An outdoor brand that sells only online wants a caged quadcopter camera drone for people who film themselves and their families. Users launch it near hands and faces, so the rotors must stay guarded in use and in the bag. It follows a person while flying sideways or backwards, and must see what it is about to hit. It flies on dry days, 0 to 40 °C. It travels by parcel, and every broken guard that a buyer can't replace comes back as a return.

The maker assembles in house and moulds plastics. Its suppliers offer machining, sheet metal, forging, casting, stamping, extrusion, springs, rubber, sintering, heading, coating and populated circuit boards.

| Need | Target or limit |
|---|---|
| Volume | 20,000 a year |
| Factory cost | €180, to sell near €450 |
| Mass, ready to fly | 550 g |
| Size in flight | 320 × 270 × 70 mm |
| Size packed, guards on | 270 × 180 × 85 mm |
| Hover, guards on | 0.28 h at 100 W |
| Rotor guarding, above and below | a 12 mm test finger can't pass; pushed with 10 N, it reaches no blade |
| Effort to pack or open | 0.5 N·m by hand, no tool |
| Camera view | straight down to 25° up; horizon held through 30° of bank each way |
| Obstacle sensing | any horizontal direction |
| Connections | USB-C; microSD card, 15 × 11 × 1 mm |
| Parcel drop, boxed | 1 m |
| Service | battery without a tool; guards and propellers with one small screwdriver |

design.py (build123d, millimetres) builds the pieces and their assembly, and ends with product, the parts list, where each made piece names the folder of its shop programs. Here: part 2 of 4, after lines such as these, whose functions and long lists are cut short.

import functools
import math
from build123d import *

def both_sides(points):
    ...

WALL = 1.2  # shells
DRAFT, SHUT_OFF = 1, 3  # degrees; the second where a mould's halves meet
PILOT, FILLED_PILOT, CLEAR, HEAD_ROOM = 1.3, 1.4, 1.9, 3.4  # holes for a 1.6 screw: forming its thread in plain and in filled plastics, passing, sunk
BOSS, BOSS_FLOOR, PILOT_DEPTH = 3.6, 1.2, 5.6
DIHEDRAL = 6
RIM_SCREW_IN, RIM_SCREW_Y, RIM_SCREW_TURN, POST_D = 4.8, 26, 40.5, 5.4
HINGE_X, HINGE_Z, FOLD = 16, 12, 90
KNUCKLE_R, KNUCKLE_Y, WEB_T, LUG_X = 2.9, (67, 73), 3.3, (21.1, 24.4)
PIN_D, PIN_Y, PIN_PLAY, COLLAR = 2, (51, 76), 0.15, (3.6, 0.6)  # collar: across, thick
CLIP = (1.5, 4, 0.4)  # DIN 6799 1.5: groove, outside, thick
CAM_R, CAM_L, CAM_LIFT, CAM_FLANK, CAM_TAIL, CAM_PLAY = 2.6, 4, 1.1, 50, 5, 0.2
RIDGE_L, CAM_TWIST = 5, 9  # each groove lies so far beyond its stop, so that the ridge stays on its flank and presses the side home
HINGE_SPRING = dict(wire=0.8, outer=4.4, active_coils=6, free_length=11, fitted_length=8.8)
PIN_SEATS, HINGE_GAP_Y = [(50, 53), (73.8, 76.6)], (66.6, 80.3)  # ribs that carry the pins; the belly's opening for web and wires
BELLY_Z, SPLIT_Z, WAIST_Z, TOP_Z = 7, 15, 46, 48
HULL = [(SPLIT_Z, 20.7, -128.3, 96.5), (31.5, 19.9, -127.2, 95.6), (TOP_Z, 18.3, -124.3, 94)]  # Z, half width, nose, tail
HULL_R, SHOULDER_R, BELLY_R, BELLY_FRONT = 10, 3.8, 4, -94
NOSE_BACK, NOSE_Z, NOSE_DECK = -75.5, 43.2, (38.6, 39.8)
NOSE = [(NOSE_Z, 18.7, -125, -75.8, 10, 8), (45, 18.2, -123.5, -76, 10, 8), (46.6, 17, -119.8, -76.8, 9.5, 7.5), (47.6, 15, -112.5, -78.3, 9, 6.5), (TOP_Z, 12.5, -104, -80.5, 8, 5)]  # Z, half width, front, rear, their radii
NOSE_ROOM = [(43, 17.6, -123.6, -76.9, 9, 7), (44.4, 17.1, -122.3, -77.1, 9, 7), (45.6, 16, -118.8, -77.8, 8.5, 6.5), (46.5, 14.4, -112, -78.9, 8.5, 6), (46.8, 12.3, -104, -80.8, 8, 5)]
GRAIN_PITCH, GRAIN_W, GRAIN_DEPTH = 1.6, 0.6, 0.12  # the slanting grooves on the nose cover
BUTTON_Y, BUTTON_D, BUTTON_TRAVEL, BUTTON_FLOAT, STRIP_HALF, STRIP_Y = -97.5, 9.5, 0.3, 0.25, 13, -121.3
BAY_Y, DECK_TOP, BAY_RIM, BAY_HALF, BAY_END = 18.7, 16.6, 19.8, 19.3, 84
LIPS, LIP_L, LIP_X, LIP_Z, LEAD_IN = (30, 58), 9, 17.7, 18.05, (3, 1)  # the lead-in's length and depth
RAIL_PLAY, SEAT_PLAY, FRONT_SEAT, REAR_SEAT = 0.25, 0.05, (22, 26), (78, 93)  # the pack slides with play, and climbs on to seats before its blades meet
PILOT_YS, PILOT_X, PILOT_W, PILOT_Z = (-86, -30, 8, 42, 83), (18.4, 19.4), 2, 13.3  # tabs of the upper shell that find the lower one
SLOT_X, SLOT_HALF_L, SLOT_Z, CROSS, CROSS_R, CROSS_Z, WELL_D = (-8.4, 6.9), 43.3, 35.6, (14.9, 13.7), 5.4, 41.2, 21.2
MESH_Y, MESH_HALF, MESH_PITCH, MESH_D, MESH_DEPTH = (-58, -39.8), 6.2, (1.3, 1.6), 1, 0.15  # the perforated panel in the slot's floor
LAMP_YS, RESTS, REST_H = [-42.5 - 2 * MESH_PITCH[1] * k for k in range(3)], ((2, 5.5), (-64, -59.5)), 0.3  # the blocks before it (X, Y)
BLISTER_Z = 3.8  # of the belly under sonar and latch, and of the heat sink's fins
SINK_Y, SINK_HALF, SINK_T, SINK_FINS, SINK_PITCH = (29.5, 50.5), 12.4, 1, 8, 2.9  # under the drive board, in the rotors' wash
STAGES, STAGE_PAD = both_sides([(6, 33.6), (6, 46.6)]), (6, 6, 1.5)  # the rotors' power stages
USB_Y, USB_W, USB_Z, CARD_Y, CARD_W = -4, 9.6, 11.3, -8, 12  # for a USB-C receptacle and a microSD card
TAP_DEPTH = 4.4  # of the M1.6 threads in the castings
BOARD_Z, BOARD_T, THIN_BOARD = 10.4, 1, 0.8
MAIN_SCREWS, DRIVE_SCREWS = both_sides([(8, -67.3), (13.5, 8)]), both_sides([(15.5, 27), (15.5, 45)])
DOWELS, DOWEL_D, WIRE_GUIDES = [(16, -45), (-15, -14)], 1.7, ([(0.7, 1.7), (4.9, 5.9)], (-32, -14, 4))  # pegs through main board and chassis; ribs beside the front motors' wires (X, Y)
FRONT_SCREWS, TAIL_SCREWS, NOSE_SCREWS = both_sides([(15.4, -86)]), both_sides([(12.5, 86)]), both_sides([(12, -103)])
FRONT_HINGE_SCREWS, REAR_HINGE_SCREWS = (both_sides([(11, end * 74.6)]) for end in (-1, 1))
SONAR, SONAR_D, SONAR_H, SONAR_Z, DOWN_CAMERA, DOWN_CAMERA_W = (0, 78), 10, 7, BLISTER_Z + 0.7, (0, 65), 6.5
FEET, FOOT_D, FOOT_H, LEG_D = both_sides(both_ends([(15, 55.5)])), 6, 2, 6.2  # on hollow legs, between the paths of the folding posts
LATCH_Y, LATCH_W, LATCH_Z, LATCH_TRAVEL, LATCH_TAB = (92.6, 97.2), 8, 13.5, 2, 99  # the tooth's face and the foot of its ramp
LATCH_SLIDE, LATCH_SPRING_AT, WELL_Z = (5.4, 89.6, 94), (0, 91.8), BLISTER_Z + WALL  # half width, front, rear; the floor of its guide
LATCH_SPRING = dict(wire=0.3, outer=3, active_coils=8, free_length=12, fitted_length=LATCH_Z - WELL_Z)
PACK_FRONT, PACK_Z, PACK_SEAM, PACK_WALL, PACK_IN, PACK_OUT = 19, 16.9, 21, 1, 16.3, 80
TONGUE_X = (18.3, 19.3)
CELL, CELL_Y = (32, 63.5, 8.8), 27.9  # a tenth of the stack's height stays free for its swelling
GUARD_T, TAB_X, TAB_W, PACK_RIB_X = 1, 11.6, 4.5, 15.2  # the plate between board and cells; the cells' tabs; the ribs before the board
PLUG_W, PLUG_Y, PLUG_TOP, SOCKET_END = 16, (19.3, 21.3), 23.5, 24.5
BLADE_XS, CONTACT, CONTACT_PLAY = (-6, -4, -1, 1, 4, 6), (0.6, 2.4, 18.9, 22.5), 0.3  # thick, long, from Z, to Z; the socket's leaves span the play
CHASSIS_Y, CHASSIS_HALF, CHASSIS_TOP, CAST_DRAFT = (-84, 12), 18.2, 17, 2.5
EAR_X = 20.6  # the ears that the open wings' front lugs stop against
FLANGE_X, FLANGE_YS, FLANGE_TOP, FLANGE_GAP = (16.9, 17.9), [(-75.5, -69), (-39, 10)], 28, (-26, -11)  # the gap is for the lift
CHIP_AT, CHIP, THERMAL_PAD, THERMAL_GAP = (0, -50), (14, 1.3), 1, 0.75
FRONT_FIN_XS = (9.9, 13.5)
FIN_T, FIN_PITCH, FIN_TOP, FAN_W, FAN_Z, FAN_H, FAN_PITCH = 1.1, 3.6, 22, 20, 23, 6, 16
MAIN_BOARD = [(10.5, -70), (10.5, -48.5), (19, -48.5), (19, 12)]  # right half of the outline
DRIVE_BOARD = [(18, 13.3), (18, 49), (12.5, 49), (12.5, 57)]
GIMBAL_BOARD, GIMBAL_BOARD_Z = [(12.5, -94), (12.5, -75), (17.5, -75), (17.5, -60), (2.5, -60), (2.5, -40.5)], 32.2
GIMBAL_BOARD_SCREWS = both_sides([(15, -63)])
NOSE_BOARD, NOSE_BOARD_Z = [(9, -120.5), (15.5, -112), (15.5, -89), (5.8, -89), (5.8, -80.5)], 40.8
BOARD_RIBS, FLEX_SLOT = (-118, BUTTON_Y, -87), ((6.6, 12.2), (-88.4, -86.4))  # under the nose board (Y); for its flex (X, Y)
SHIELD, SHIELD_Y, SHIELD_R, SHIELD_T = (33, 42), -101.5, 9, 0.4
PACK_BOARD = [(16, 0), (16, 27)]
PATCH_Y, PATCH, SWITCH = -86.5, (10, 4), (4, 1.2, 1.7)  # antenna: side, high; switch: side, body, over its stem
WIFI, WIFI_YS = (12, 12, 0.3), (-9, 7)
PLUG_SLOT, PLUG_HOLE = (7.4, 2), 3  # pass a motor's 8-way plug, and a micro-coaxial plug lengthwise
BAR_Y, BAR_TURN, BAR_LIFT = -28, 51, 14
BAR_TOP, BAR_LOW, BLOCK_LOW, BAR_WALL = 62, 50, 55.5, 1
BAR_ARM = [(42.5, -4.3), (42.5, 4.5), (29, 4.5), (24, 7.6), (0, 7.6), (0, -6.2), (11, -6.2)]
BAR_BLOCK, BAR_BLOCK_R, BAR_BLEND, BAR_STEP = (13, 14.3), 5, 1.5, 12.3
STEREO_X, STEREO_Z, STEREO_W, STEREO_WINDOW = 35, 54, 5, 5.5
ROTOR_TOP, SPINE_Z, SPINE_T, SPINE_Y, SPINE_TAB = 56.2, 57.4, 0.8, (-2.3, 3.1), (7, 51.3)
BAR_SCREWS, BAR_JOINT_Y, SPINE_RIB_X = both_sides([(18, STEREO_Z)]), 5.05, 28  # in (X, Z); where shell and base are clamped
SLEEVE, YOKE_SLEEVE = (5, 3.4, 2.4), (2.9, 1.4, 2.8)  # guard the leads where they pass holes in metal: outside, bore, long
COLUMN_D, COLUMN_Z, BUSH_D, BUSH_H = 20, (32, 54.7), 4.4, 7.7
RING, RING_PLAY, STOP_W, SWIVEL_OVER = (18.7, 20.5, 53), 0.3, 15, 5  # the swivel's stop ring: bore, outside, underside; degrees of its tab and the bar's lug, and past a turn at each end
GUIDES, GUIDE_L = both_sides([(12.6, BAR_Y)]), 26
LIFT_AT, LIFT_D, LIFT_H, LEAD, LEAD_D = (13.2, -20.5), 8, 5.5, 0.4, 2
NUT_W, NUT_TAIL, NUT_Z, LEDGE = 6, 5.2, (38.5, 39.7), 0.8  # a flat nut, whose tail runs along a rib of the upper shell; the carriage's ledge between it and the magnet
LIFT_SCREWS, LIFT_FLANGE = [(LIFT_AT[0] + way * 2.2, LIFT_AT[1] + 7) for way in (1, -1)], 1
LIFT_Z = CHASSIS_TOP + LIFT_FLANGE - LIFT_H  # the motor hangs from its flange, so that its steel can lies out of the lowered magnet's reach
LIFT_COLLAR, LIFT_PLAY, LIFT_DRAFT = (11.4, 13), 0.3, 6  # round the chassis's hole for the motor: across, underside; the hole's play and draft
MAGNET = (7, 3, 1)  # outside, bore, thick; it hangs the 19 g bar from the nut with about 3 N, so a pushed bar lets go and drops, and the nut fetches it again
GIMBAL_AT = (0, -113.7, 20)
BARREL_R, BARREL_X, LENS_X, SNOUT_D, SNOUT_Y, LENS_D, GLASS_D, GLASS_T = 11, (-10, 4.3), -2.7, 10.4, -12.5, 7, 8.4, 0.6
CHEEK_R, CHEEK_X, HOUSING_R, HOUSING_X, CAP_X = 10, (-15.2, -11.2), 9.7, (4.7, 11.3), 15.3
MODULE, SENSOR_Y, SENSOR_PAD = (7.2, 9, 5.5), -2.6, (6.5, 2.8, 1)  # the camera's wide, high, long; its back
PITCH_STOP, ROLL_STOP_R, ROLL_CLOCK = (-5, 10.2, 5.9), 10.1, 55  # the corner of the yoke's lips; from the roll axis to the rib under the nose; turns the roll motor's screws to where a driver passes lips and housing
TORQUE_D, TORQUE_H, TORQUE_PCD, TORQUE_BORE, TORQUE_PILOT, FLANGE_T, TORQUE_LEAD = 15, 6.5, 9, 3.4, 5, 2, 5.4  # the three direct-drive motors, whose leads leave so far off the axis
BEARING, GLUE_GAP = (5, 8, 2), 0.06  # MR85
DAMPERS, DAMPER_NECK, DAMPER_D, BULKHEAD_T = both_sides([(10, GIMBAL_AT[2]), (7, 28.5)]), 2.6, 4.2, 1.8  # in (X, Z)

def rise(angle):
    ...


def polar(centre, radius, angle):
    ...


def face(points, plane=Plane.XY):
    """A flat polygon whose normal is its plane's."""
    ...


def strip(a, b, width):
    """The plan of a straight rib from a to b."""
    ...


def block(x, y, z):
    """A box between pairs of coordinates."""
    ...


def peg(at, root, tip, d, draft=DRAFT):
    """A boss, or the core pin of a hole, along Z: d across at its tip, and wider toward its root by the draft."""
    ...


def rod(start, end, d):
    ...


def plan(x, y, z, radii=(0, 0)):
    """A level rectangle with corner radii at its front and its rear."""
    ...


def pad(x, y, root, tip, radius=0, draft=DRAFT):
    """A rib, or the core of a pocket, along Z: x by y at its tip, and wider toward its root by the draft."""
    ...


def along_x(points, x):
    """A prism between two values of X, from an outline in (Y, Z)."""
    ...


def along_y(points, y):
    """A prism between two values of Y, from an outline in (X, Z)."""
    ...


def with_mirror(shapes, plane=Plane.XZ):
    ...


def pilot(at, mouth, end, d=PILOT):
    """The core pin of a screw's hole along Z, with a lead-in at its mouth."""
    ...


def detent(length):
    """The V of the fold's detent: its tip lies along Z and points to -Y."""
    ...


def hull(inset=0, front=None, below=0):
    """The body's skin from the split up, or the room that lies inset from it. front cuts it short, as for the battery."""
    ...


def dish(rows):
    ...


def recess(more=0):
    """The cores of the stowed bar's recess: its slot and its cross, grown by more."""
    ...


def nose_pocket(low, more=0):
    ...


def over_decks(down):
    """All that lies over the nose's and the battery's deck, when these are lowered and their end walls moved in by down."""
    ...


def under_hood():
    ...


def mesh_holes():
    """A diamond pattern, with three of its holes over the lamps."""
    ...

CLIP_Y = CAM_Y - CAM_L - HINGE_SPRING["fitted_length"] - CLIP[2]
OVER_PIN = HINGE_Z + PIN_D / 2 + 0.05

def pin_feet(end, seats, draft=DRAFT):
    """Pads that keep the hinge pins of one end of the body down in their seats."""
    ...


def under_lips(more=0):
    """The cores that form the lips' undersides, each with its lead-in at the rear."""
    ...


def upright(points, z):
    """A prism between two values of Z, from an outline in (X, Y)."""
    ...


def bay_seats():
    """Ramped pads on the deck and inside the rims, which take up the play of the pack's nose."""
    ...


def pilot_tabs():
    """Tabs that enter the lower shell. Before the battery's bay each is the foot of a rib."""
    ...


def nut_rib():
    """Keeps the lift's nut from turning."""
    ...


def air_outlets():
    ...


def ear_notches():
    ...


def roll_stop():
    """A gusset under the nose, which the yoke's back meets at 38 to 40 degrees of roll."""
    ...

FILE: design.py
@functools.cache
def make_upper_shell():
    bay, nose = over_decks(0)
    with BuildPart() as room:
        add(hull(WALL, below=1))
        add([along_x(outline, (-30, 30)) for outline in over_decks(WALL + 0.2)] + recess(WALL), mode=Mode.SUBTRACT)
    with BuildPart() as shell:
        add(hull())
        add([along_x(nose, (-30, 30)), along_x(bay, (-30, 30)) - block((-30, 30), (BAY_Y - 1, BAY_END), (0, BAY_RIM)), under_hood()], mode=Mode.SUBTRACT)
        add(along_x(bay, (-BAY_HALF, BAY_HALF)), mode=Mode.SUBTRACT)  # battery bay
        add(room.part, mode=Mode.SUBTRACT)
        add([*pilot_tabs(), nut_rib(), *bay_seats()])
        add([*recess(), nose_pocket(NOSE_DECK[1])], mode=Mode.SUBTRACT)
        add(peg((0, BAR_Y), SLOT_Z - 3, CROSS_Z + 0.1, WELL_D), mode=Mode.SUBTRACT)
        add([pad((-MESH_HALF, MESH_HALF), MESH_Y, SLOT_Z + 1, SLOT_Z - MESH_DEPTH, 0.8), *(peg(at, SLOT_Z - 2, SLOT_Z + 1, MESH_D, 0) for at in mesh_holes())], mode=Mode.SUBTRACT)
        add(with_mirror([pad(*RESTS, SLOT_Z - 0.1, SLOT_Z + REST_H, 0.5)], Plane.YZ))
        add([hole for at in GUIDES for hole in (peg(at, CROSS_Z - 2, CROSS_Z + 1, PIN_D + 0.1, 0), peg(at, CROSS_Z - 1.6, CROSS_Z - 0.9, PIN_D + 0.1, 30))], mode=Mode.SUBTRACT)
        add([block((side * LIP_X, side * (BAY_HALF + 0.3)), (y, y + LIP_L), (LIP_Z, BAY_RIM)) for y in LIPS for side in (1, -1)])  # battery rails
        add(under_lips(), mode=Mode.SUBTRACT)
        add(with_mirror([upright([(BAY_HALF - 0.1, BAY_END - LEAD_IN[0]), (BAY_HALF + 0.6, BAY_END + 0.1), (BAY_HALF - 0.1, BAY_END + 0.1)], (DECK_TOP, BAY_RIM + 1))], Plane.YZ), mode=Mode.SUBTRACT)  # the rims' lead-in
        add([peg(at, SPLIT_Z + 0.5, BOARD_Z + BOARD_T, BOSS) for at in DRIVE_SCREWS] + [peg(at, SPLIT_Z + 0.5, BOARD_Z, BOSS) for at in REAR_HINGE_SCREWS + TAIL_SCREWS])
        add([*pin_feet(1, PIN_SEATS[:1]), pad((-HINGE_X - 3, HINGE_X + 3), (PIN_SEATS[1][0] + 0.05, PIN_SEATS[1][1] - 0.05), SPLIT_Z + 0.5, OVER_PIN), roll_stop()])
        add([peg(at, NOSE_DECK[0] + 0.3, SPLIT_Z, BOSS - 0.2, 0.5) for at in FRONT_SCREWS])
        add([pad((x, math.copysign(HULL[0][1], x)), (y - 0.45, y + 0.45), NOSE_DECK[0] + 0.3, SPLIT_Z + 2, 0, 0.5) & hull(WALL / 2) for x, y in FRONT_SCREWS])
        add([peg(at, NOSE_DECK[1] - 0.3, NOSE_BOARD_Z, POST_D) for at in NOSE_SCREWS] + [block((-5, 5), (y - 0.5, y + 0.5), (NOSE_DECK[1] - 0.3, NOSE_BOARD_Z)) for y in BOARD_RIBS])
        add([pilot(at, BOARD_Z + BOARD_T * (at in DRIVE_SCREWS), DECK_TOP + 1) for at in DRIVE_SCREWS + REAR_HINGE_SCREWS + TAIL_SCREWS] + [pilot(at, SPLIT_Z, SPLIT_Z + PILOT_DEPTH) for at in FRONT_SCREWS], mode=Mode.SUBTRACT)
        add([peg(at, NOSE_DECK[0] - 1, NOSE_BOARD_Z - BOSS_FLOOR, HEAD_ROOM) for at in NOSE_SCREWS] + [peg(at, NOSE_DECK[0], NOSE_Z, CLEAR, 0) for at in NOSE_SCREWS], mode=Mode.SUBTRACT)
        add(block(*FLEX_SLOT, (NOSE_DECK[0] - 0.1, NOSE_DECK[1] + 0.1)), mode=Mode.SUBTRACT)  # way for the nose board's flex
        add(block((-PLUG_W / 2 - 0.3, PLUG_W / 2 + 0.3), (BAY_Y + 0.2, SOCKET_END), (SPLIT_Z - 1, DECK_TOP + 1)), mode=Mode.SUBTRACT)
        add(block((-LATCH_W / 2 - 0.2, LATCH_W / 2 + 0.2), (LATCH_Y[0] - 0.2, LATCH_TAB), (SPLIT_Z - 1, DECK_TOP + 1)), mode=Mode.SUBTRACT)  # open to the rear, so that the latch has no edge to snag under
        add(air_outlets() + ear_notches(), mode=Mode.SUBTRACT)
    return shell.part


def tub(inset=0, above=0):
    """The belly's skin, or the room that lies inset from it."""
    z, half, nose, tail = HULL[0]
    lean = (SPLIT_Z - BELLY_Z - inset) * rise(2)
    with BuildPart() as skin:
        add(pad((inset + lean - half, half - inset - lean), (BELLY_FRONT + inset + lean, tail - inset - lean), SPLIT_Z + above, BELLY_Z + inset, 0, 2))
        upright = skin.edges().filter_by(lambda edge: abs(edge.tangent_at().Z) > 0.9).group_by(Axis.Y)
        fillet(upright[-1], HULL_R - inset)
        fillet(skin.edges().filter_by(lambda edge: abs(edge.tangent_at().Z) > 0.9).group_by(Axis.Y)[0], BELLY_R + 0.5 - inset)
        fillet(skin.edges().group_by(Axis.Z)[0], BELLY_R - inset)
    return skin.part


FLOOR_Z = BELLY_Z + WALL
FOLD_STOP_X = HINGE_X + SPLIT_Z - WEB_T - HINGE_Z  # where the folded web meets the belly
CORE_SCREWS = MAIN_SCREWS + FRONT_HINGE_SCREWS  # into the chassis
SHELL_SCREWS = [(at, BOARD_Z) for at in DRIVE_SCREWS + REAR_HINGE_SCREWS + TAIL_SCREWS] + [(at, SPLIT_Z) for at in FRONT_SCREWS]
BELLY_SCREWS = [(at, BOARD_Z) for at in CORE_SCREWS] + SHELL_SCREWS


def latch_well(more, root, tip):
    """The latch's guide, grown by more."""
    half, front, rear = LATCH_SLIDE
    return pad((-half - more, half + more), (front - more, rear + more), root, tip, 0, 0.5)


def locators():
    """Pegs for main board and chassis, stops round the drive board, cheeks for the upper shell's rear tabs, and guides for the front motors' wires."""
    (half, front), (_, shoulder), wall, top = DRIVE_BOARD[0], DRIVE_BOARD[1], HULL[0][1], BOARD_Z + BOARD_T + 0.6
    pegs = [shape for at in DOWELS for shape in (peg(at, BELLY_Z, BOARD_Z, BOSS - 0.4), peg(at, BOARD_Z, CHASSIS_TOP - 0.8, DOWEL_D, 0.5), peg(at, CHASSIS_TOP - 0.8, CHASSIS_TOP - 0.4, DOWEL_D - 0.5, 30))]
    stops = [pad((half - 3, wall), y, BELLY_Z, top, 0, 0.5) for y in ((front - 1.15, front - 0.15), (shoulder + 0.15, PIN_SEATS[0][0] + 0.5))]
    stops += [pad((half + 0.15, wall), (y - 0.5, y + 0.5), BELLY_Z, top, 0, 0.5) for y in (front + 6, shoulder - 12)]
    cheeks = [pad((PILOT_X[0] - 0.2, wall), (PILOT_YS[-1] + way * (PILOT_W / 2 + 0.15), PILOT_YS[-1] + way * (PILOT_W / 2 + 1.2)), BELLY_Z, SPLIT_Z - 0.6, 0, 0.5) for way in (1, -1)]
    guides = [pad(x, (y - 2, y + 2), BELLY_Z, FLOOR_Z + 1.3) for x in WIRE_GUIDES[0] for y in WIRE_GUIDES[1]]
    return pegs + with_mirror(stops + cheeks + guides, Plane.YZ)


@functools.cache
def make_lower_shell():
    quarters = [(side, end) for side in (1, -1) for end in (1, -1)]
    with BuildPart() as fittings:
        add([peg(at, BELLY_Z, top, POST_D) for at, top in BELLY_SCREWS])
        add([pad((side * (HINGE_X - 2.4), side * 21), (end * (y[0] + 0.05), end * (y[1] - 0.05)), BELLY_Z, HINGE_Z + PIN_D / 2, 0, 0.5) for y in PIN_SEATS for side, end in quarters])
        add([pad((-HINGE_X, HINGE_X), (end * (PIN_SEATS[1][0] + 0.3), end * (PIN_SEATS[1][1] - 0.3)), BELLY_Z, FLOOR_Z + 1.6, 0, 0.5) for end in (1, -1)])
        add(peg(SONAR, BELLY_Z, FLOOR_Z + 1.6, SONAR_D + 2.2))
        add(pad((-DOWN_CAMERA_W / 2 - 1.1, DOWN_CAMERA_W / 2 + 1.1), (DOWN_CAMERA[1] - DOWN_CAMERA_W / 2 - 1.1, DOWN_CAMERA[1] + DOWN_CAMERA_W / 2 + 1.1), BELLY_Z, FLOOR_Z + 2.5))
        add([pad((-LATCH_SLIDE[0] - 1.3, LATCH_SLIDE[0] + 1.3), (LATCH_SLIDE[1] - 1.3, HULL[0][3]), BELLY_Z, SPLIT_Z - 0.3, 0, 0.5), *locators()])
        add(tub(WALL / 2, 2), mode=Mode.INTERSECT)
    with BuildPart() as shell:
        add(tub())
        add(tub(WALL, 1), mode=Mode.SUBTRACT)
        add(fittings.part)
        add([*(peg(at, FLOOR_Z - 0.1, FOOT_H, LEG_D) for at in FEET), peg(SONAR, FLOOR_Z - 0.1, BLISTER_Z, SONAR_D + 2.2), latch_well(1.25, FLOOR_Z + 1.3, BLISTER_Z)])
        add([*(peg(at, FLOOR_Z + 0.5, FOOT_H + WALL, LEG_D - 2 * WALL) for at in FEET), latch_well(0.08, SPLIT_Z, WELL_Z)], mode=Mode.SUBTRACT)
        add(peg(LATCH_SPRING_AT, WELL_Z - 0.1, LATCH_Z - LATCH_TRAVEL - 1.5, 2))
        add([peg(at, BELLY_Z - 0.1, top - BOSS_FLOOR, HEAD_ROOM) for at, top in BELLY_SCREWS] + [peg(at, BELLY_Z, top + 1, CLEAR, 0) for at, top in BELLY_SCREWS], mode=Mode.SUBTRACT)
        with BuildSketch(Plane.XZ.offset(0.1 - PIN_SEATS[0][0]), Plane.XZ.offset(PIN_SEATS[1][1] + 0.1)):
            with Locations(*both_sides([(HINGE_X, HINGE_Z + 2)])):
                SlotCenterToCenter(4, PIN_D + 0.04, rotation=90)
        extrude(amount=PIN_SEATS[0][0] - PIN_SEATS[1][1] - 0.2, mode=Mode.SUBTRACT)
        add(belly_openings(), mode=Mode.SUBTRACT)
        add([peg(SONAR, SPLIT_Z, SONAR_Z, SONAR_D + 0.1, 0.5), peg(SONAR, BLISTER_Z - 1, SPLIT_Z, SONAR_D - 1.5, 0), peg(DOWN_CAMERA, BELLY_Z - 1, SPLIT_Z, 4.7, 0)], mode=Mode.SUBTRACT)
        add(block((-DOWN_CAMERA_W / 2 - 0.05, DOWN_CAMERA_W / 2 + 0.05), (DOWN_CAMERA[1] - DOWN_CAMERA_W / 2 - 0.05, DOWN_CAMERA[1] + DOWN_CAMERA_W / 2 + 0.05), (FLOOR_Z, SPLIT_Z)), mode=Mode.SUBTRACT)
    return shell.part


def belly_openings():
    """The heat sink's window, and notches for the hinges, the USB plug, the memory card, the latch's tab and the roll motor."""
    fins = ((SINK_FINS - 1) * SINK_PITCH + SINK_T) / 2 + 0.15
    return [
        pad((-fins, fins), (SINK_Y[0] - 0.15, SINK_Y[1] + 0.15), FLOOR_Z + 0.1, BELLY_Z - 1),
        *(gap for side in (1, -1) for end in (1, -1) for gap in hinge_gaps(side, end)),
        pad((-22, -18), (USB_Y - USB_W / 2, USB_Y + USB_W / 2), SPLIT_Z + 1, USB_Z, 0, 3),
        pad((18, 22), (CARD_Y - CARD_W / 2, CARD_Y + CARD_W / 2), SPLIT_Z + 1, USB_Z, 0, 3),
        pad((-LATCH_W / 2 - 0.2, LATCH_W / 2 + 0.2), (LATCH_SLIDE[2] - 1, LATCH_TAB), SPLIT_Z + 1, LATCH_Z - LATCH_TRAVEL - 0.2, 0, SHUT_OFF),
        pad((-8.5, 8.5), (BELLY_FRONT - 1, BELLY_FRONT + 2.5), SPLIT_Z + 1, GIMBAL_AT[2] - TORQUE_D / 2 - 1.5, 0, 3),
    ]


def hinge_gaps(side, end):
    """The belly's openings for a hinge's web and for its motor's wires. The web's opening ends where the folded wing stops."""
    web = pad((side * FOLD_STOP_X, side * 24), (end * HINGE_GAP_Y[0], end * (PIN_SEATS[1][0] - 0.05)), SPLIT_Z + 1, BELLY_Z - 1, 0, 0.5)
    mouth = pad((side * (HINGE_X + 2), side * 24.2), (end * (HINGE_GAP_Y[0] - 0.02), end * PIN_SEATS[1][0]), SPLIT_Z + 1, BELLY_Z - 1, 0, SHUT_OFF)
    return [web, mouth, pad((side * (HINGE_X - 0.8), side * 24), (end * (PIN_SEATS[1][1] + 0.4), end * HINGE_GAP_Y[1]), SPLIT_Z + 1, BELLY_Z - 1, 0, SHUT_OFF)]


def strip_notch(less=0):
    return block((less - STRIP_HALF, STRIP_HALF - less), (-130, STRIP_Y - less), (NOSE_Z - 1, TOP_Z))


def nose_grain():
    """The fine grooves that slant across the crown of the nose cover."""
    with BuildPart() as grooves:
        with BuildSketch(Plane.XY.offset(NOSE[1][0] + 0.5)):
            with Locations(Pos(0, BUTTON_Y - 3) * Rot(0, 0, -45)), GridLocations(GRAIN_PITCH, 0, 29, 1):
                Rectangle(GRAIN_W, 70)
        extrude(amount=5)
        add(dish(NOSE).moved(Pos(0, 0, -GRAIN_DEPTH)), mode=Mode.SUBTRACT)
    return grooves.part


@functools.cache
def make_nose_cover():
    with BuildPart() as cover:
        add(dish(NOSE))
        add(nose_grain(), mode=Mode.SUBTRACT)
        add(dish(NOSE_ROOM), mode=Mode.SUBTRACT)
        add([peg(at, TOP_Z - 1, NOSE_BOARD_Z + THIN_BOARD, BOSS) for at in NOSE_SCREWS])
        add([pilot(at, NOSE_BOARD_Z + THIN_BOARD, NOSE_BOARD_Z + PILOT_DEPTH - 0.2) for at in NOSE_SCREWS], mode=Mode.SUBTRACT)
        add([strip_notch(), peg((0, BUTTON_Y), NOSE_Z, TOP_Z + 1, BUTTON_D + 0.3, 0)], mode=Mode.SUBTRACT)
    return cover.part


def make_status_lens():
    with BuildPart() as lens:
        add(dish(NOSE))
        add(strip_notch(0.05), mode=Mode.INTERSECT)
        add(block((-7, 7), (STRIP_Y - 1, STRIP_Y + 4.5), (NOSE_Z, NOSE_Z + 1.1)))  # light guide over the lamps
    return lens.part


SWITCH_Z = NOSE_BOARD_Z + THIN_BOARD


def make_power_button():
    under = NOSE_ROOM[-1][0] - BUTTON_FLOAT  # the float keeps the cover from holding the switch down
    with BuildPart() as button:
        add(peg((0, 0), under - 0.5, TOP_Z + 0.2, BUTTON_D, 0))
        fillet(button.edges().group_by(Axis.Z)[-1], 0.3)
        add(peg((0, 0), under - 1, under, BUTTON_D + 1.5, 0))
        add(peg((0, 0), under - 1.1, under + 0.2, BUTTON_D - 2.2, 0), mode=Mode.SUBTRACT)
        add(peg((0, 0), under + 0.3, SWITCH_Z + SWITCH[2], 1.8))  # stem
    return button.part


# Battery


def plug_notch():
    return pad((-PLUG_W / 2 - 0.3, PLUG_W / 2 + 0.3), (PACK_FRONT - 1, PACK_FRONT + 2), PACK_Z, PLUG_TOP + 0.3, 0, 3)


@functools.cache
def make_battery_case():
    with BuildPart() as case:
        add(hull(0, PACK_FRONT))
        add([hull(PACK_WALL, PACK_FRONT), block((-30, 30), (0, 110), (0, PACK_SEAM))], mode=Mode.SUBTRACT)
        add(plug_notch(), mode=Mode.SUBTRACT)
        add(with_mirror([pad((PACK_RIB_X, HULL[0][1]), (SOCKET_END - 1.2, SOCKET_END - 0.3), TOP_Z, PACK_SEAM + 1.5, 0, 0.5) & hull(PACK_WALL / 2, PACK_FRONT)], Plane.YZ))  # board, guard and cells bear on these ribs
    return case.part


PACK_FLOOR = PACK_Z + PACK_WALL


def pack_grooves():
    """The room for the bay's lips and rims. The foot under it has a pointed nose, and widens at the rear to seat between the rims."""
    (long, deep), foot, top, end = LEAD_IN, BAY_HALF - RAIL_PLAY, LIP_Z - SEAT_PLAY, BAY_END + 0.3
    edge = [(foot - deep, 0), (foot - deep, PACK_FRONT), (foot, PACK_FRONT + long), (foot, REAR_SEAT[0] - long), (BAY_HALF - SEAT_PLAY, REAR_SEAT[0]), (BAY_HALF - SEAT_PLAY, end)]
    over = [(0, top - deep / 2), (PACK_FRONT, top - deep / 2), (PACK_FRONT + long / 2, top), (end, top), (end, PACK_SEAM - PACK_WALL), (0, PACK_SEAM - PACK_WALL)]
    return with_mirror([upright([*edge, (25, end), (25, 0)], (0, top)), along_x(over, (PACK_IN + PACK_WALL, 25))], Plane.YZ)


@functools.cache
def make_battery_tray():
    z, half, nose, tail = HULL[0]
    with BuildPart() as tray:
        with BuildSketch(Plane.XY.offset(PACK_Z)):
            add(Face(plan((0.2 - half, half - 0.2), (PACK_FRONT, tail - 0.2), 0, (0, HULL_R))))
        extrude(amount=PACK_SEAM - PACK_Z, taper=DRAFT)
        with BuildSketch(Plane.XY.offset(PACK_FLOOR)):
            add(Face(plan((-PACK_IN, PACK_IN), (PACK_FRONT + PACK_WALL + 0.1, tail - 1.5), 0, (0, HULL_R - 3))))
        extrude(amount=5, mode=Mode.SUBTRACT)
        add(pack_grooves(), mode=Mode.SUBTRACT)
        add(block((-LATCH_W / 2 - 1.3, LATCH_W / 2 + 1.3), (LATCH_Y[0] - 1.1, tail - 1), (PACK_FLOOR - 0.1, PACK_FLOOR + 1.8)))
        add(block((-LATCH_W / 2 - 0.3, LATCH_W / 2 + 0.3), (LATCH_Y[0] - 0.1, LATCH_TAB), (0, PACK_FLOOR + 0.8)), mode=Mode.SUBTRACT)  # the latch's pocket
        rear = REAR_SEAT[1]
        add(with_mirror([along_x([(rear - 2 * LEAD_IN[0], PACK_Z + 0.1), (rear - LEAD_IN[0], DECK_TOP), (rear, DECK_TOP), (rear, PACK_Z + 0.1)], (LATCH_W / 2 + 2, LATCH_W / 2 + 5))], Plane.YZ))  # the rear seats
        add(with_mirror([block((PLUG_W / 2 + 0.5, PACK_IN + 0.1), (SOCKET_END - 1.1, SOCKET_END - 0.1), (PACK_FLOOR - 0.1, PACK_FLOOR + 2.4))], Plane.YZ))  # hold the board's foot
        add(block((-PLUG_W / 2 - 0.3, PLUG_W / 2 + 0.3), (0, PLUG_Y[1] + 0.2), (0, PLUG_TOP)), mode=Mode.SUBTRACT)
        add(with_mirror([pad(TONGUE_X, (PACK_FRONT + PACK_WALL + 0.3, BAY_END), PACK_SEAM - 0.1, PACK_SEAM + 1.2, 0, 2)], Plane.YZ))  # locate the case; the ridge that melts in the ultrasonic weld is left off
    return tray.part


def make_battery_latch():
    tip, tab, (catch, ramp) = DECK_TOP + LATCH_TRAVEL - 0.3, DECK_TOP - 0.3, LATCH_Y
    with BuildPart() as latch:  # its legs are longer than the tab overhangs them, so it can't cock
        half, *long = LATCH_SLIDE
        add(block((-half, half), long, (LATCH_Z, SPLIT_Z)))
        add([pad((side * (half - 1.2), side * (half - 0.06)), (long[0] + 0.06, long[1] - 0.06), LATCH_Z + 0.1, WELL_Z + LATCH_TRAVEL, 0, 0.5) for side in (1, -1)])
        add(along_x([(catch, LATCH_Z), (LATCH_TAB, LATCH_Z), (LATCH_TAB, tab), (ramp, tab), (catch + 0.6, tip), (catch, tip)], (-LATCH_W / 2, LATCH_W / 2)))
        add(latch_core(), mode=Mode.SUBTRACT)
        add(peg(LATCH_SPRING_AT, LATCH_Z + 0.1, LATCH_Z - 1, 2))
    return latch.part


def latch_core(more=0):
    """Hollows the tooth from below."""
    return pad((1.3 - more - LATCH_W / 2, LATCH_W / 2 - 1.3 + more), (LATCH_SLIDE[2] - more, LATCH_Y[1] + more), LATCH_Z - 1, SPLIT_Z + 0.3 + more)


GUARD_H = CELL_Y - SOCKET_END - THIN_BOARD
TABS = both_sides([(TAB_X, (k + 0.5) * CELL[2]) for k in range(3)])  # on board and guard


def make_cell_guard():
    half, high = PACK_BOARD[1]
    with BuildPart() as guard:  # keeps the pouches off the board's solder; the tabs pass its slots and are soldered on the board's front
        with BuildSketch():
            with Locations((0, high / 2)):
                RectangleRounded(2 * half, high, 1.3)
            with Locations(*TABS):
                SlotOverall(TAB_W + 1.5, 1.2, mode=Mode.SUBTRACT)
        extrude(amount=GUARD_H)
        add(pad((GUARD_T - half, half - GUARD_T), (GUARD_T, high - GUARD_T), GUARD_H + 0.1, GUARD_T, 0.3), mode=Mode.SUBTRACT)
    return guard.part


def make_cell():
    with BuildPart() as cell:
        Box(CELL[0], CELL[1], CELL[2], align=(Align.CENTER, Align.MIN, Align.MIN))
        fillet(cell.edges().filter_by(Axis.Z), 4)
        fillet(cell.edges().group_by(Axis.Z)[-1] + cell.edges().group_by(Axis.Z)[0], 1.2)
    return cell.part


def contacts(more=0):
    thick, long, low, high = CONTACT
    return [block((x - thick / 2 - more, x + thick / 2 + more), (PLUG_Y[1] - 0.1, PLUG_Y[1] + long + more), (low - more, high + more)) for x in BLADE_XS]


def make_battery_plug():
    with BuildPart() as plug:
        add(block((-PLUG_W / 2, PLUG_W / 2), PLUG_Y, (BOARD_Z + BOARD_T, PLUG_TOP)))
        add(block((-PLUG_W / 2, PLUG_W / 2), (PLUG_Y[0], PLUG_Y[0] + 4), (BOARD_Z + BOARD_T, SPLIT_Z)))
        add(contacts())
    return plug.part


def make_battery_socket():
    with BuildPart() as socket:
        add(block((-PLUG_W / 2, PLUG_W / 2), (PLUG_Y[1] + 0.2, SOCKET_END), (PACK_FLOOR, PLUG_TOP)))
        add(contacts(CONTACT_PLAY), mode=Mode.SUBTRACT)
    return socket.part


# Chassis, boards and cooling


FAN_SCREWS = [(CHIP_AT[0] + way * FAN_PITCH / 2, CHIP_AT[1] + way * FAN_PITCH / 2) for way in (1, -1)]
CHIP_Z = BOARD_Z + BOARD_T
GUIDE_Z = COLUMN_Z[0] - BAR_LIFT
CHASSIS_WINDOWS = [((-5.5, 5.5), (-78, -62)), ((-7.4, 7.4), (-65.4, -60.3)), ((-7.5, 7.5), (-37, -18)), ((-9.5, 6.5), (-14.5, 8.5))]  # the plugs of gimbal, cameras and antennas are reached through them
GUIDE_HOLE = PIN_D - 0.02
CORE_TAPS = [(at, CHIP_Z) for at in MAIN_SCREWS] + [(at, BOARD_Z) for at in FRONT_HINGE_SCREWS]  # from below
CHASSIS_TAPS = [(at, FAN_Z) for at in FAN_SCREWS] + [(at, GIMBAL_BOARD_Z) for at in GIMBAL_BOARD_SCREWS] + [(at, CHASSIS_TOP) for at in LIFT_SCREWS]


@functools.cache
def chassis_casting():
    middle, wide = (SPLIT_Z + CHASSIS_TOP) / 2, DAMPERS[0][0] + 2.5
    with BuildPart() as casting:
        with BuildSketch(Plane.XY.offset(SPLIT_Z)):
            add(face(mirrored([(wide + 0.3, CHASSIS_Y[0] - 0.3), (wide + 0.3, -PIN_SEATS[1][1] - 0.3), (CHASSIS_HALF, -PIN_SEATS[1][1] - 0.3), (CHASSIS_HALF, CHASSIS_Y[1])])))
            fillet(vertices(), 1)
            add(Face(plan((-EAR_X, EAR_X), (-KNUCKLE_Y[1], -KNUCKLE_Y[0]), 0, (0.5, 0.5))))
            add([Face(plan(x, y, 0, (2, 2))) for x, y in CHASSIS_WINDOWS], mode=Mode.SUBTRACT)
            with Locations(LIFT_AT):
                Circle(LIFT_COLLAR[0] / 2 + 0.2)
        extrude(amount=CHASSIS_TOP - SPLIT_Z)
        add([peg(at, middle, low, BOSS + 0.2, CAST_DRAFT) for at, low in CORE_TAPS] + [peg(at, middle, SPLIT_Z - 1.2, BOSS + 0.2, CAST_DRAFT) for at in LIFT_SCREWS] + pin_feet(-1, PIN_SEATS, CAST_DRAFT))
        add(peg(LIFT_AT, middle, LIFT_COLLAR[1], LIFT_COLLAR[0], CAST_DRAFT))
        add([peg(LIFT_AT, root, SPLIT_Z, LIFT_D + LIFT_PLAY, LIFT_DRAFT) for root in (CHASSIS_TOP, LIFT_COLLAR[1])], mode=Mode.SUBTRACT)
        add(pad((CHIP_AT[0] - CHIP[0] / 2, CHIP_AT[0] + CHIP[0] / 2), (CHIP_AT[1] - CHIP[0] / 2, CHIP_AT[1] + CHIP[0] / 2), middle, CHIP_Z + CHIP[1] + THERMAL_GAP, 1.5, CAST_DRAFT))
        add([peg(at, middle, GUIDE_Z, BUSH_D + 0.4, CAST_DRAFT) for at in GUIDES] + [peg(at, middle, top, BOSS, 1.5) for at, top in CHASSIS_TAPS if top > CHASSIS_TOP])
        front, rear = FLANGE_YS
        add([pad([side * x for x in FLANGE_X], y, middle, FLANGE_TOP, 0.4, 1.5) for side, y in ((1, front), (-1, front), (-1, rear), (1, (rear[0], FLANGE_GAP[0])), (1, (FLANGE_GAP[1], rear[1])))])
        add(with_mirror([pad((x - FIN_T / 2, x + FIN_T / 2), FLANGE_YS[0], middle, FLANGE_TOP, 0.4, 1.5) for x in FRONT_FIN_XS], Plane.YZ))
        for k in range(-2, 3):
            y = CHIP_AT[1] + k * FIN_PITCH
            add(pad((-14 if k > -2 else -FAN_PITCH / 2, 14 if k < 2 else FAN_PITCH / 2), (y - FIN_T / 2, y + FIN_T / 2), middle, FIN_TOP, 0.4, CAST_DRAFT))
        add(pad((0.3 - wide, wide - 0.3), (CHASSIS_Y[0] + 0.3, CHASSIS_Y[0] + BULKHEAD_T - 0.3), middle, DAMPERS[2][1] + 2.7, 0.5, 1.5))
        add(pad((-2.5, 2.5), (CHASSIS_Y[0] - 2, CHASSIS_Y[0] + 4), SLOT_Z, GIMBAL_AT[2] - 2, 0, 3), mode=Mode.SUBTRACT)  # way for the gimbal's leads
    return casting.part


def make_chassis():
    with BuildPart() as chassis:
        add(chassis_casting())
        add([peg(at, SPLIT_Z - 1, GUIDE_Z + 0.1, GUIDE_HOLE, 0) for at in GUIDES] + [peg(at, low - 0.1, low + TAP_DEPTH + 0.3, 1.6, 0) for at, low in CORE_TAPS], mode=Mode.SUBTRACT)
        add([peg(at, top + 0.1, top - TAP_DEPTH - 0.3, 1.6, 0) for at, top in CHASSIS_TAPS] + [peg(at, SPLIT_Z - 1, CHASSIS_TOP + 1, CLEAR, 0) for at in DOWELS], mode=Mode.SUBTRACT)
        add([rod((x, CHASSIS_Y[0] - 1, z), (x, CHASSIS_Y[0] + BULKHEAD_T + 0.5, z), DAMPER_NECK) for x, z in DAMPERS], mode=Mode.SUBTRACT)
    return chassis.part


def mirrored(half):
    return [*half, *((-x, y) for x, y in half[::-1])]


def board(half, thick, holes=()):
    with BuildPart() as laminate:
        with BuildSketch():
            add(face(mirrored(half)))
            fillet(vertices(), 1)
            for at in holes:
                with Locations(at):
                    Circle(CLEAR / 2, mode=Mode.SUBTRACT)
        extrude(amount=thick)
    return laminate.part


def make_main_board():
    return board(MAIN_BOARD, BOARD_T, MAIN_SCREWS + DOWELS)


def make_drive_board():
    return board(DRIVE_BOARD, BOARD_T, DRIVE_SCREWS)


def make_gimbal_board():
    return board(GIMBAL_BOARD, BOARD_T, GIMBAL_BOARD_SCREWS)


def make_nose_board():
    return board(NOSE_BOARD, THIN_BOARD, NOSE_SCREWS)


def make_battery_board():
    return board(PACK_BOARD, THIN_BOARD)


def slab(wide, long, high):
    with BuildPart() as part:
        Box(wide, long, high, align=(Align.CENTER, Align.CENTER, Align.MIN))
    return part.part


def make_processor():
    return slab(CHIP[0], CHIP[0], CHIP[1])


def make_thermal_pad():
    return slab(CHIP[0] - 1, CHIP[0] - 1, THERMAL_PAD)


def make_stage_pad():
    return slab(*STAGE_PAD)


def make_sensor_pad():
    return slab(*SENSOR_PAD)


def sink_section():
    """The heat sink's outline in (X, Z). Its base lies on the belly's floor, and its fins hang through the window."""
    xs = [(k - (SINK_FINS - 1) / 2) * SINK_PITCH for k in range(SINK_FINS)]
    fins = [corner for x in xs for corner in ((x - SINK_T / 2, FLOOR_Z), (x - SINK_T / 2, BLISTER_Z), (x + SINK_T / 2, BLISTER_Z), (x + SINK_T / 2, FLOOR_Z))]
    return [(-SINK_HALF, FLOOR_Z), *fins, (SINK_HALF, FLOOR_Z), (SINK_HALF, FLOOR_Z + SINK_T), (-SINK_HALF, FLOOR_Z + SINK_T)]


def make_heat_sink():
    with BuildPart() as sink:
        with BuildSketch(Plane.XZ.offset(-SINK_Y[1])):
            add(face(sink_section()))
        extrude(amount=SINK_Y[1] - SINK_Y[0])
    return sink.part


def make_satellite_antenna():
    return slab(PATCH[0], PATCH[0], PATCH[1])

SHIELD_SLOTS = [((-5.3, 5.3), (y - 0.8, y + 0.8)) for y in BOARD_RIBS] + [FLEX_SLOT]
SHIELD_HOLE = POST_D + 0.3


def make_antenna_shield():
    with BuildPart() as shield:  # lies close under the nose board's ground, and screens the satellite antenna from the gimbal
        with BuildSketch():
            with Locations((0, SHIELD_Y)):
                RectangleRounded(*SHIELD, SHIELD_R)
            with Locations(*NOSE_SCREWS):
                Circle(SHIELD_HOLE / 2, mode=Mode.SUBTRACT)
            add([Face(plan(x, y, 0, (0.4, 0.4))) for x, y in SHIELD_SLOTS], mode=Mode.SUBTRACT)
        extrude(amount=SHIELD_T)
    return shield.part


def make_radio_antenna():
    return slab(*WIFI)


def make_switch_body():
    with BuildPart() as body:
        add(slab(SWITCH[0], SWITCH[0], SWITCH[1]))
        add(peg((0, 0), SWITCH[1] - 0.3 - BUTTON_TRAVEL, SWITCH[1], 2.1, 0), mode=Mode.SUBTRACT)
    return body.part


def make_switch_stem():
    with BuildPart() as stem:
        add(peg((0, 0), SWITCH[1] - 0.3, SWITCH[2], 2, 0))
    return stem.part


def make_fan_frame():
    with BuildPart() as frame:
        with BuildSketch():
            RectangleRounded(FAN_W, FAN_W, 2)
            with GridLocations(FAN_PITCH, FAN_PITCH, 2, 2):
                Circle(CLEAR / 2, mode=Mode.SUBTRACT)
        extrude(amount=FAN_H)
        with Locations((0, 0, FAN_H)), GridLocations(FAN_PITCH + 1, FAN_PITCH + 1, 2, 2):
            Cylinder(2.5, 2 * (FAN_H - 1.5), mode=Mode.SUBTRACT)
        Hole(FAN_W / 2 - 1.4)
        add([peg((0, 0), 0, 1, 9, 0), block((1 - FAN_W / 2, FAN_W / 2 - 1), (-0.6, 0.6), (0, 1)), block((-0.6, 0.6), (1 - FAN_W / 2, FAN_W / 2 - 1), (0, 1)), peg((0, 0), 0, 4, 3, 0)])
    return frame.part


def make_fan_rotor():
    with BuildPart() as rotor:
        add(peg((0, 0), 1.3, FAN_H - 0.3, 9, 0))
        with Locations((0, 0, FAN_H / 2 + 0.5)), PolarLocations(6.1, 7):
            Box(3.9, 4, 0.5, rotation=(40, 0, 0))
        add(peg((0, 0), 1, 4, 3.05, 0), mode=Mode.SUBTRACT)
    return rotor.part


def make_sonar():
    with BuildPart() as sonar:
        add(peg((0, 0), 0, SONAR_H - 0.5, SONAR_D, 0))
        add(peg((0, 0), -0.5, 0, SONAR_D - 1.8, 0))
        add([peg(at, 0, SONAR_H + 2, 0.6, 0) for at in both_sides([(SONAR_D / 4, 0)])])
    return sonar.part


def camera_module(wide, high, long, lens_d, lens_l):
    """The sensor's back lies on Z = 0, and the lens looks up."""
    with BuildPart() as module:
        add(slab(wide, high, long))
        add(peg((0, 0), long, long + lens_l, lens_d, 0))
        add(peg((0, 0), long + lens_l, long + lens_l - 0.3, lens_d / 3, 60), mode=Mode.SUBTRACT)
    return module.part


def make_down_camera():
    return camera_module(DOWN_CAMERA_W, DOWN_CAMERA_W, 3.5, 4.5, 1)


def make_foot():
    with BuildPart() as foot:
        add(peg((0, 0), 0, -FOOT_H, FOOT_D - 1, 14))
    return foot.part


# Fold hinges


HINGE_PIN = [(0, PIN_Y[0]), (PIN_D / 2 - 0.2, PIN_Y[0]), (PIN_D / 2, PIN_Y[0] + 0.35), (PIN_D / 2, KNUCKLE_Y[1]), (COLLAR[0] / 2, KNUCKLE_Y[1]), (COLLAR[0] / 2, KNUCKLE_Y[1] + COLLAR[1]), (PIN_D / 2, KNUCKLE_Y[1] + COLLAR[1]), (PIN_D / 2, PIN_Y[1] - 0.35), (PIN_D / 2 - 0.2, PIN_Y[1]), (0, PIN_Y[1])]
GROOVE_Y = (CLIP_Y, CLIP_Y + CLIP[2] + 0.1)


def make_hinge_pin():
    with BuildPart() as pin:  # hardened, as the cam bends it between its seats; its collar and clip take the spring's thrust, so that the belly doesn't creep
        with BuildSketch(Plane.XZ):
            add(face(HINGE_PIN))
            add(Face(plan((CLIP[0] / 2, PIN_D), GROOVE_Y, 0)), mode=Mode.SUBTRACT)
        revolve()
    return pin.part


def make_hinge_clip():
    with BuildPart() as clip:
        with BuildSketch():
            Circle(CLIP[1] / 2)
            Circle(CLIP[0] / 2, mode=Mode.SUBTRACT)
            Rectangle(CLIP[1], 0.85 * CLIP[0], align=(Align.MIN, Align.CENTER), mode=Mode.SUBTRACT)
        extrude(amount=CLIP[2])
    return clip.part


def hinge_cam(mirrored_hand):
    with BuildPart() as cam:  # slides on the pin along Y; its tail, toward -X, keeps it from turning; grooves, bore and tail are greased as it is fitted
        with BuildSketch(Plane.XZ):
            Circle(CAM_R)
            with Locations((1 - CAM_TAIL, (SPLIT_Z + FLOOR_Z) / 2 - HINGE_Z)):
                SlotOverall(SPLIT_Z - FLOOR_Z - CAM_PLAY, 2, rotation=90)
            with Locations((-CAM_TAIL / 2, 0)):
                Rectangle(CAM_TAIL - 1, 3)
        extrude(amount=CAM_L)
        add([detent(3 * CAM_TAIL).moved(Rot(0, turn - DIHEDRAL, 0)) for turn in (-CAM_TWIST, FOLD + CAM_TWIST)], mode=Mode.SUBTRACT)
        add(rod((0, -CAM_L, 0), (0, 1, 0), PIN_D + PIN_PLAY), mode=Mode.SUBTRACT)
        if mirrored_hand:
            mirror(about=Plane.XZ, mode=Mode.REPLACE)
    return cam.part


def make_hinge_cam():
    return hinge_cam(False)


def make_mirrored_hinge_cam():
    return hinge_cam(True)


def coil(spring):
    with BuildPart() as turns:
        with BuildSketch():
            Circle(spring["outer"] / 2)
            Circle(spring["outer"] / 2 - spring["wire"], mode=Mode.SUBTRACT)
        extrude(amount=spring["fitted_length"])
    return turns.part


def make_hinge_spring():
    return coil(HINGE_SPRING)


def make_latch_spring():
    return coil(LATCH_SPRING)


# Stereo bar and its lift


def bar_arms(inset):
    with BuildSketch() as outline:
        add(face(BAR_ARM))
        mirror(about=Plane.YZ)
        if inset:
            offset(amount=-inset, kind=Kind.INTERSECTION)
        ends = outline.vertices().group_by(Axis.X)
        fillet(ends[0] + ends[-1], 1.3 - inset if inset < 1 else 0.3)
    return outline.face()


def bar_block(inset):
    with BuildSketch() as outline:
        RectangleRounded(2 * (BAR_BLOCK[0] - inset), 2 * (BAR_BLOCK[1] - inset), BAR_BLOCK_R - inset)
    return outline.face()


def bar_body(inset, below=0):
    """The bar's skin, or the room that lies inset from it."""
    top = BAR_TOP - inset
    with BuildPart() as skin:
        for outline, low in ((bar_arms, BAR_LOW - below), (bar_block, BLOCK_LOW - below)):
            add(Solid.make_loft([outline(inset - (BAR_TOP - z) * rise(0.7)).moved(Pos(0, 0, z)).outer_wire() for z in (low, top)], ruled=True))
    return skin.part


def spine_ribs(root, tip):
    """Ribs that hold the spine near its cameras, so that it can't ring with the rotors."""
    return with_mirror([pad((SPINE_RIB_X - 0.55, SPINE_RIB_X + 0.55), (-0.8, 2.4), root, tip, 0, 0.6)], Plane.YZ)


@functools.cache
def make_bar_shell():
    with BuildPart() as shell:
        add(bar_body(0))
        fillet(shell.edges().filter_by(lambda edge: abs(edge.tangent_at().Z) > 0.9 and abs(abs(edge.center().X) - BAR_BLOCK[0]) < 0.2 and abs(edge.center().Y) < BAR_BLOCK[1] - BAR_BLOCK_R - 1), BAR_BLEND)
        fillet(shell.edges().group_by(Axis.Z)[-1], 0.6)
        add([bar_body(BAR_WALL, 1), pad((-BAR_STEP, BAR_STEP), (-20, 20), BAR_LOW - 1, BLOCK_LOW)], mode=Mode.SUBTRACT)
        for x, z in BAR_SCREWS:
            add(pad((x - POST_D / 2, x + POST_D / 2), (BAR_JOINT_Y + 0.05, BAR_ARM[3][1] - 0.6), BAR_TOP - 0.5, BAR_LOW + BAR_WALL + 0.2))
            add([rod((x, y, z), (x, 10, z), d) for y, d in ((BAR_JOINT_Y - 0.5, CLEAR), (BAR_JOINT_Y + BOSS_FLOOR, HEAD_ROOM))], mode=Mode.SUBTRACT)
        add(spine_ribs(BAR_TOP - 0.5, SPINE_Z + SPINE_T))
        for way in (1, -1):  # the cameras' windows
            add([rod((way * STEREO_X, y, STEREO_Z), (way * STEREO_X, 6, STEREO_Z), d) for y, d in ((3, STEREO_WINDOW - 1.3), (BAR_ARM[1][1] - 0.35, STEREO_WINDOW + 0.1))], mode=Mode.SUBTRACT)
    return shell.part


def bar_floor(up):
    """All that lies under the bar's stepped floor, raised by up."""
    half = [(50, BAR_LOW - 2), (50, BAR_LOW + up), (BAR_STEP + 0.1 + up, BAR_LOW + up), (BAR_STEP + up, ROTOR_TOP + up * (SPINE_Z - ROTOR_TOP) / BAR_WALL)]
    return along_y(mirrored(half), (-20, 20))


STOP_RADII = (TORQUE_D / 2 + 0.9, RING[1] / 2)
RING_TRAVEL = 2 * (STOP_W + SWIVEL_OVER)


def sector(middle, wide, radii, z):
    """A part of a ring about Z, so many degrees wide."""
    return Solid.revolve(face([(radii[0], z[0]), (radii[1], z[0]), (radii[1], z[1]), (radii[0], z[1])], Plane.XZ), wide, Axis.Z).moved(Rot(0, 0, middle - wide / 2))


def make_stop_ring():
    bore, outside, low = RING
    with BuildPart() as ring:  # the bar's lug drags its tab along the carriage's notch, so the bar stops at more than a turn
        add(peg((0, 0), low, COLUMN_Z[1], outside, 0))
        add(peg((0, 0), low, COLUMN_Z[1], bore, 0), mode=Mode.SUBTRACT)
        add(sector(90, STOP_W, STOP_RADII, (low, ROTOR_TOP - RING_PLAY)))
    return ring.part


@functools.cache
def make_bar_base():
    with BuildPart() as base:
        add(bar_body(BAR_WALL + 0.05, 1))
        add(bar_floor(BAR_WALL), mode=Mode.INTERSECT)
        add([bar_floor(0), *(block((-20, 20), (y - math.copysign(BAR_WALL + 0.2, y), 3 * y), (0, ROTOR_TOP)) for _, y in BAR_ARM[4:6])], mode=Mode.SUBTRACT)
        add([peg((0, 0), ROTOR_TOP - 1, BAR_TOP, TORQUE_PILOT + 0.1, 0), *(peg(at, ROTOR_TOP - 1, BAR_TOP, CLEAR, 0) for at in TORQUE_HOLES)], mode=Mode.SUBTRACT)
        add([*spine_ribs(BAR_LOW + 0.5, SPINE_Z), sector(90, STOP_W, STOP_RADII, (COLUMN_Z[1] + RING_PLAY, ROTOR_TOP + 0.1))])  # the lug meets the stop ring's tab
        for x, z in BAR_SCREWS:
            add(pad((x - BOSS / 2, x + BOSS / 2), (0, BAR_JOINT_Y - 0.05), BAR_LOW + 0.5, z + BOSS / 2))
            add(rod((x, -1, z), (x, 6, z), PILOT), mode=Mode.SUBTRACT)
    return base.part


SPINE_PLAN = [(STEREO_X + SPINE_TAB[0] / 2, SPINE_Y[0] + SPINE_T), (STEREO_X + SPINE_TAB[0] / 2, SPINE_Y[1]), (11, SPINE_Y[1]), (7, 5)]
SPINE_HOLE = SLEEVE[0] + 0.1


def make_bar_spine():
    edge = SPINE_Y[0] + SPINE_T
    with BuildPart() as spine:
        with BuildSketch(Plane.XY.offset(SPINE_Z)):
            add(face(mirrored([(7, -5), (11, edge), *SPINE_PLAN])))
            Circle(SPINE_HOLE / 2, mode=Mode.SUBTRACT)
            with Locations(*TORQUE_HOLES):
                Circle(CLEAR / 2, mode=Mode.SUBTRACT)
        extrude(amount=SPINE_T)
        for way in (1, -1):
            with BuildSketch(Plane.YZ.offset(way * STEREO_X)):
                with Locations((edge, SPINE_Z - SPINE_T)):
                    Circle(2 * SPINE_T)
                    Circle(SPINE_T, mode=Mode.SUBTRACT)
                    Rectangle(3, 3, align=(Align.MAX, Align.MIN), mode=Mode.INTERSECT)
                with Locations((SPINE_Y[0], SPINE_TAB[1])):
                    Rectangle(SPINE_T, SPINE_Z - SPINE_T - SPINE_TAB[1], align=(Align.MAX, Align.MIN))
            extrude(amount=SPINE_TAB[0] / 2, both=True)
    return spine.part


def tube(outside, bore, long):
    with BuildPart() as sleeve:
        add(peg((0, 0), 0, long, outside, 0))
        Hole(bore / 2)
    return sleeve.part


def make_lead_sleeve():
    return tube(*SLEEVE)


def make_yoke_sleeve():
    return tube(*YOKE_SLEEVE)


def make_stereo_camera():
    return camera_module(STEREO_W, STEREO_W, 3.8, 3.8, 1.4)


def pane(d, thick):
    with BuildPart() as glass:
        add(peg((0, 0), 0, thick, d, 0))
    return glass.part


def make_stereo_window():
    return pane(STEREO_WINDOW, 0.4)


SWIVEL_Z = ROTOR_TOP - TORQUE_H
LIFT_OFF = (LIFT_AT[0], LIFT_AT[1] - BAR_Y)
MAGNET_Z = NUT_Z[0] - LEDGE - MAGNET[2]


def lead_notch():
    """Where the swivel motor's lead passes under the lowered carriage."""
    return pad((-COLUMN_D, 0), (-1.6, 1.6), COLUMN_Z[0] - 1, COLUMN_Z[0] + 2, 0, 3).moved(Rot(0, 0, 45))


def lift_arm():
    """Plan of the carriage's arm, which carries the magnet."""
    with BuildSketch() as arm:
        add([strip((GUIDES[0][0], 0), LIFT_OFF, BUSH_D - 0.6), strip((0, 0), LIFT_OFF, 2.6)])
        with Locations(LIFT_OFF):
            Circle(MAGNET[0] / 2 + WALL)
    return arm.sketch


@functools.cache
def make_lift_carriage():
    low, high = COLUMN_Z
    guides = [(x, 0) for x, y in GUIDES]
    with BuildPart() as carriage:
        add([peg((0, 0), low, RING[2], COLUMN_D - 0.4, 0.5), peg((0, 0), RING[2], high, RING[0] - RING_PLAY, 0)])
        add([peg(at, low, low + BUSH_H, BUSH_D - 0.1, 0.5) for at in guides] + [pad((0.6 - GUIDES[0][0], GUIDES[0][0] - 0.6), (-0.8, 0.8), low, low + BUSH_H - 0.3, 0, 0.5)])
        extrude(lift_arm().moved(Pos(0, 0, MAGNET_Z)), amount=NUT_Z[0] - MAGNET_Z, dir=(0, 0, 1))
        add([peg(LIFT_OFF, low, MAGNET_Z + MAGNET[2], MAGNET[0] - 0.08, 0), peg(LIFT_OFF, MAGNET_Z, MAGNET_Z + 0.3, MAGNET[0] - 0.1, 30)], mode=Mode.SUBTRACT)
        add([peg((0, 0), low - 0.1, SWIVEL_Z - FLANGE_T, COLUMN_D - 3.2, 0.5), peg((0, 0), high + 0.1, SWIVEL_Z, TORQUE_D + 1.4, 0.5), lead_notch()], mode=Mode.SUBTRACT)
        add(sector(90, STOP_W + RING_TRAVEL, (TORQUE_D / 2, COLUMN_D), (RING[2], high + 1)), mode=Mode.SUBTRACT)
        add([peg(guides[0], low - 1, high, PIN_D + 0.12, 0), peg(LIFT_OFF, low, high, NUT_W + 0.1, 0)], mode=Mode.SUBTRACT)
        with BuildSketch(Plane.XY.offset(low)), Locations(guides[1]):
            SlotCenterToCenter(0.3, PIN_D + 0.12)  # takes up the error in the pins' distance
        extrude(amount=BUSH_H, mode=Mode.SUBTRACT)
        add([peg(at, low, high, CLEAR, 0) for at in TORQUE_HOLES] + [peg((0, 0), low, high, TORQUE_PILOT + 0.1, 0)], mode=Mode.SUBTRACT)
        with BuildSketch(Plane.XY.offset(SWIVEL_Z)), Locations((0, -TORQUE_LEAD)):
            Rectangle(*PLUG_SLOT)
        extrude(amount=-FLANGE_T, mode=Mode.SUBTRACT)
    return carriage.part


def make_lift_motor():
    flange = (LIFT_H - LIFT_FLANGE, LIFT_H)
    with BuildPart() as motor:
        add([peg((0, 0), 0, LIFT_H, LIFT_D, 0), peg((0, 0), *flange, LIFT_D + 1.8, 0)])
        add(block((-LIFT_D / 2, LIFT_D / 2), (0, LIFT_SCREWS[0][1] - LIFT_AT[1] + 2), flange))
        add([peg((x - LIFT_AT[0], y - LIFT_AT[1]), *flange, CLEAR, 0) for x, y in LIFT_SCREWS] + [peg((0, 0), 1, LIFT_H, 4.1, 0)], mode=Mode.SUBTRACT)
    return motor.part


def make_lift_screw():
    with BuildPart() as screw:
        add(peg((0, 0), 1.05, LIFT_H - 0.3, 4, 0))  # the motor's magnet
        add(peg((0, 0), 2, NUT_Z[1] - LIFT_Z - 0.2, LEAD_D, 0))
    return screw.part


def make_lift_nut():
    with BuildPart() as nut:
        add(block((-NUT_W / 2, NUT_W / 2), (-NUT_W / 2, NUT_TAIL), (0, NUT_Z[1] - NUT_Z[0])))
        fillet(nut.edges().filter_by(Axis.Z), 0.5)
        add(peg((0, 0), 0, -LEDGE, NUT_W - 0.6, 15))  # finds the ledge's hole, and meets the magnet
        Hole(LEAD_D / 2 + 0.02)
    return nut.part


def make_lift_magnet():
    return tube(*MAGNET)


# Gimbal


TORQUE_HOLES = both_sides([(TORQUE_PCD / 2, 0)])
ROLL_HOLES = [polar((0, 0), radius, ROLL_CLOCK) for radius, _ in TORQUE_HOLES]  # in (X, Z)
PITCH_SEAT = BARREL_X[1] + TORQUE_H
BEARING_X = (CHEEK_X[1] + 0.5 - BEARING[2], CHEEK_X[1] + 0.5)


def across(root, tip, d, draft=0, at=(0, 0)):
    """A peg along X, at (Y, Z)."""
    return peg((-at[1], at[0]), root, tip, d, draft).moved(Rot(0, 90, 0))


BARREL_IN = BARREL_R - WALL - 0.3


MODULE_Y = SENSOR_Y - MODULE[2]


def cradle():
    """The camera's seat in the barrel: a flat for its front, and two cheeks that set its horizon."""
    start, end = BARREL_X[0] + WALL + 0.1, BARREL_X[1] - WALL + 0.1

    def section(x):
        gap = 0.02 + (LENS_X + MODULE[0] / 2 - x) * rise(1)
        seat, cheek, mouth = MODULE_Y - gap, MODULE[1] / 2 + gap, MODULE_Y + 2 - gap
        half = [(seat, cheek), (mouth - 0.5, cheek), (mouth, cheek + 0.5), (mouth, BARREL_R), (-BARREL_R, BARREL_R)]
        return face([*half, *((y, -z) for y, z in half[::-1])], Plane.YZ.offset(x)).outer_wire()

    return Solid.make_loft([section(start), section(end)], ruled=True) & across(start, end, 2 * BARREL_IN + 1)
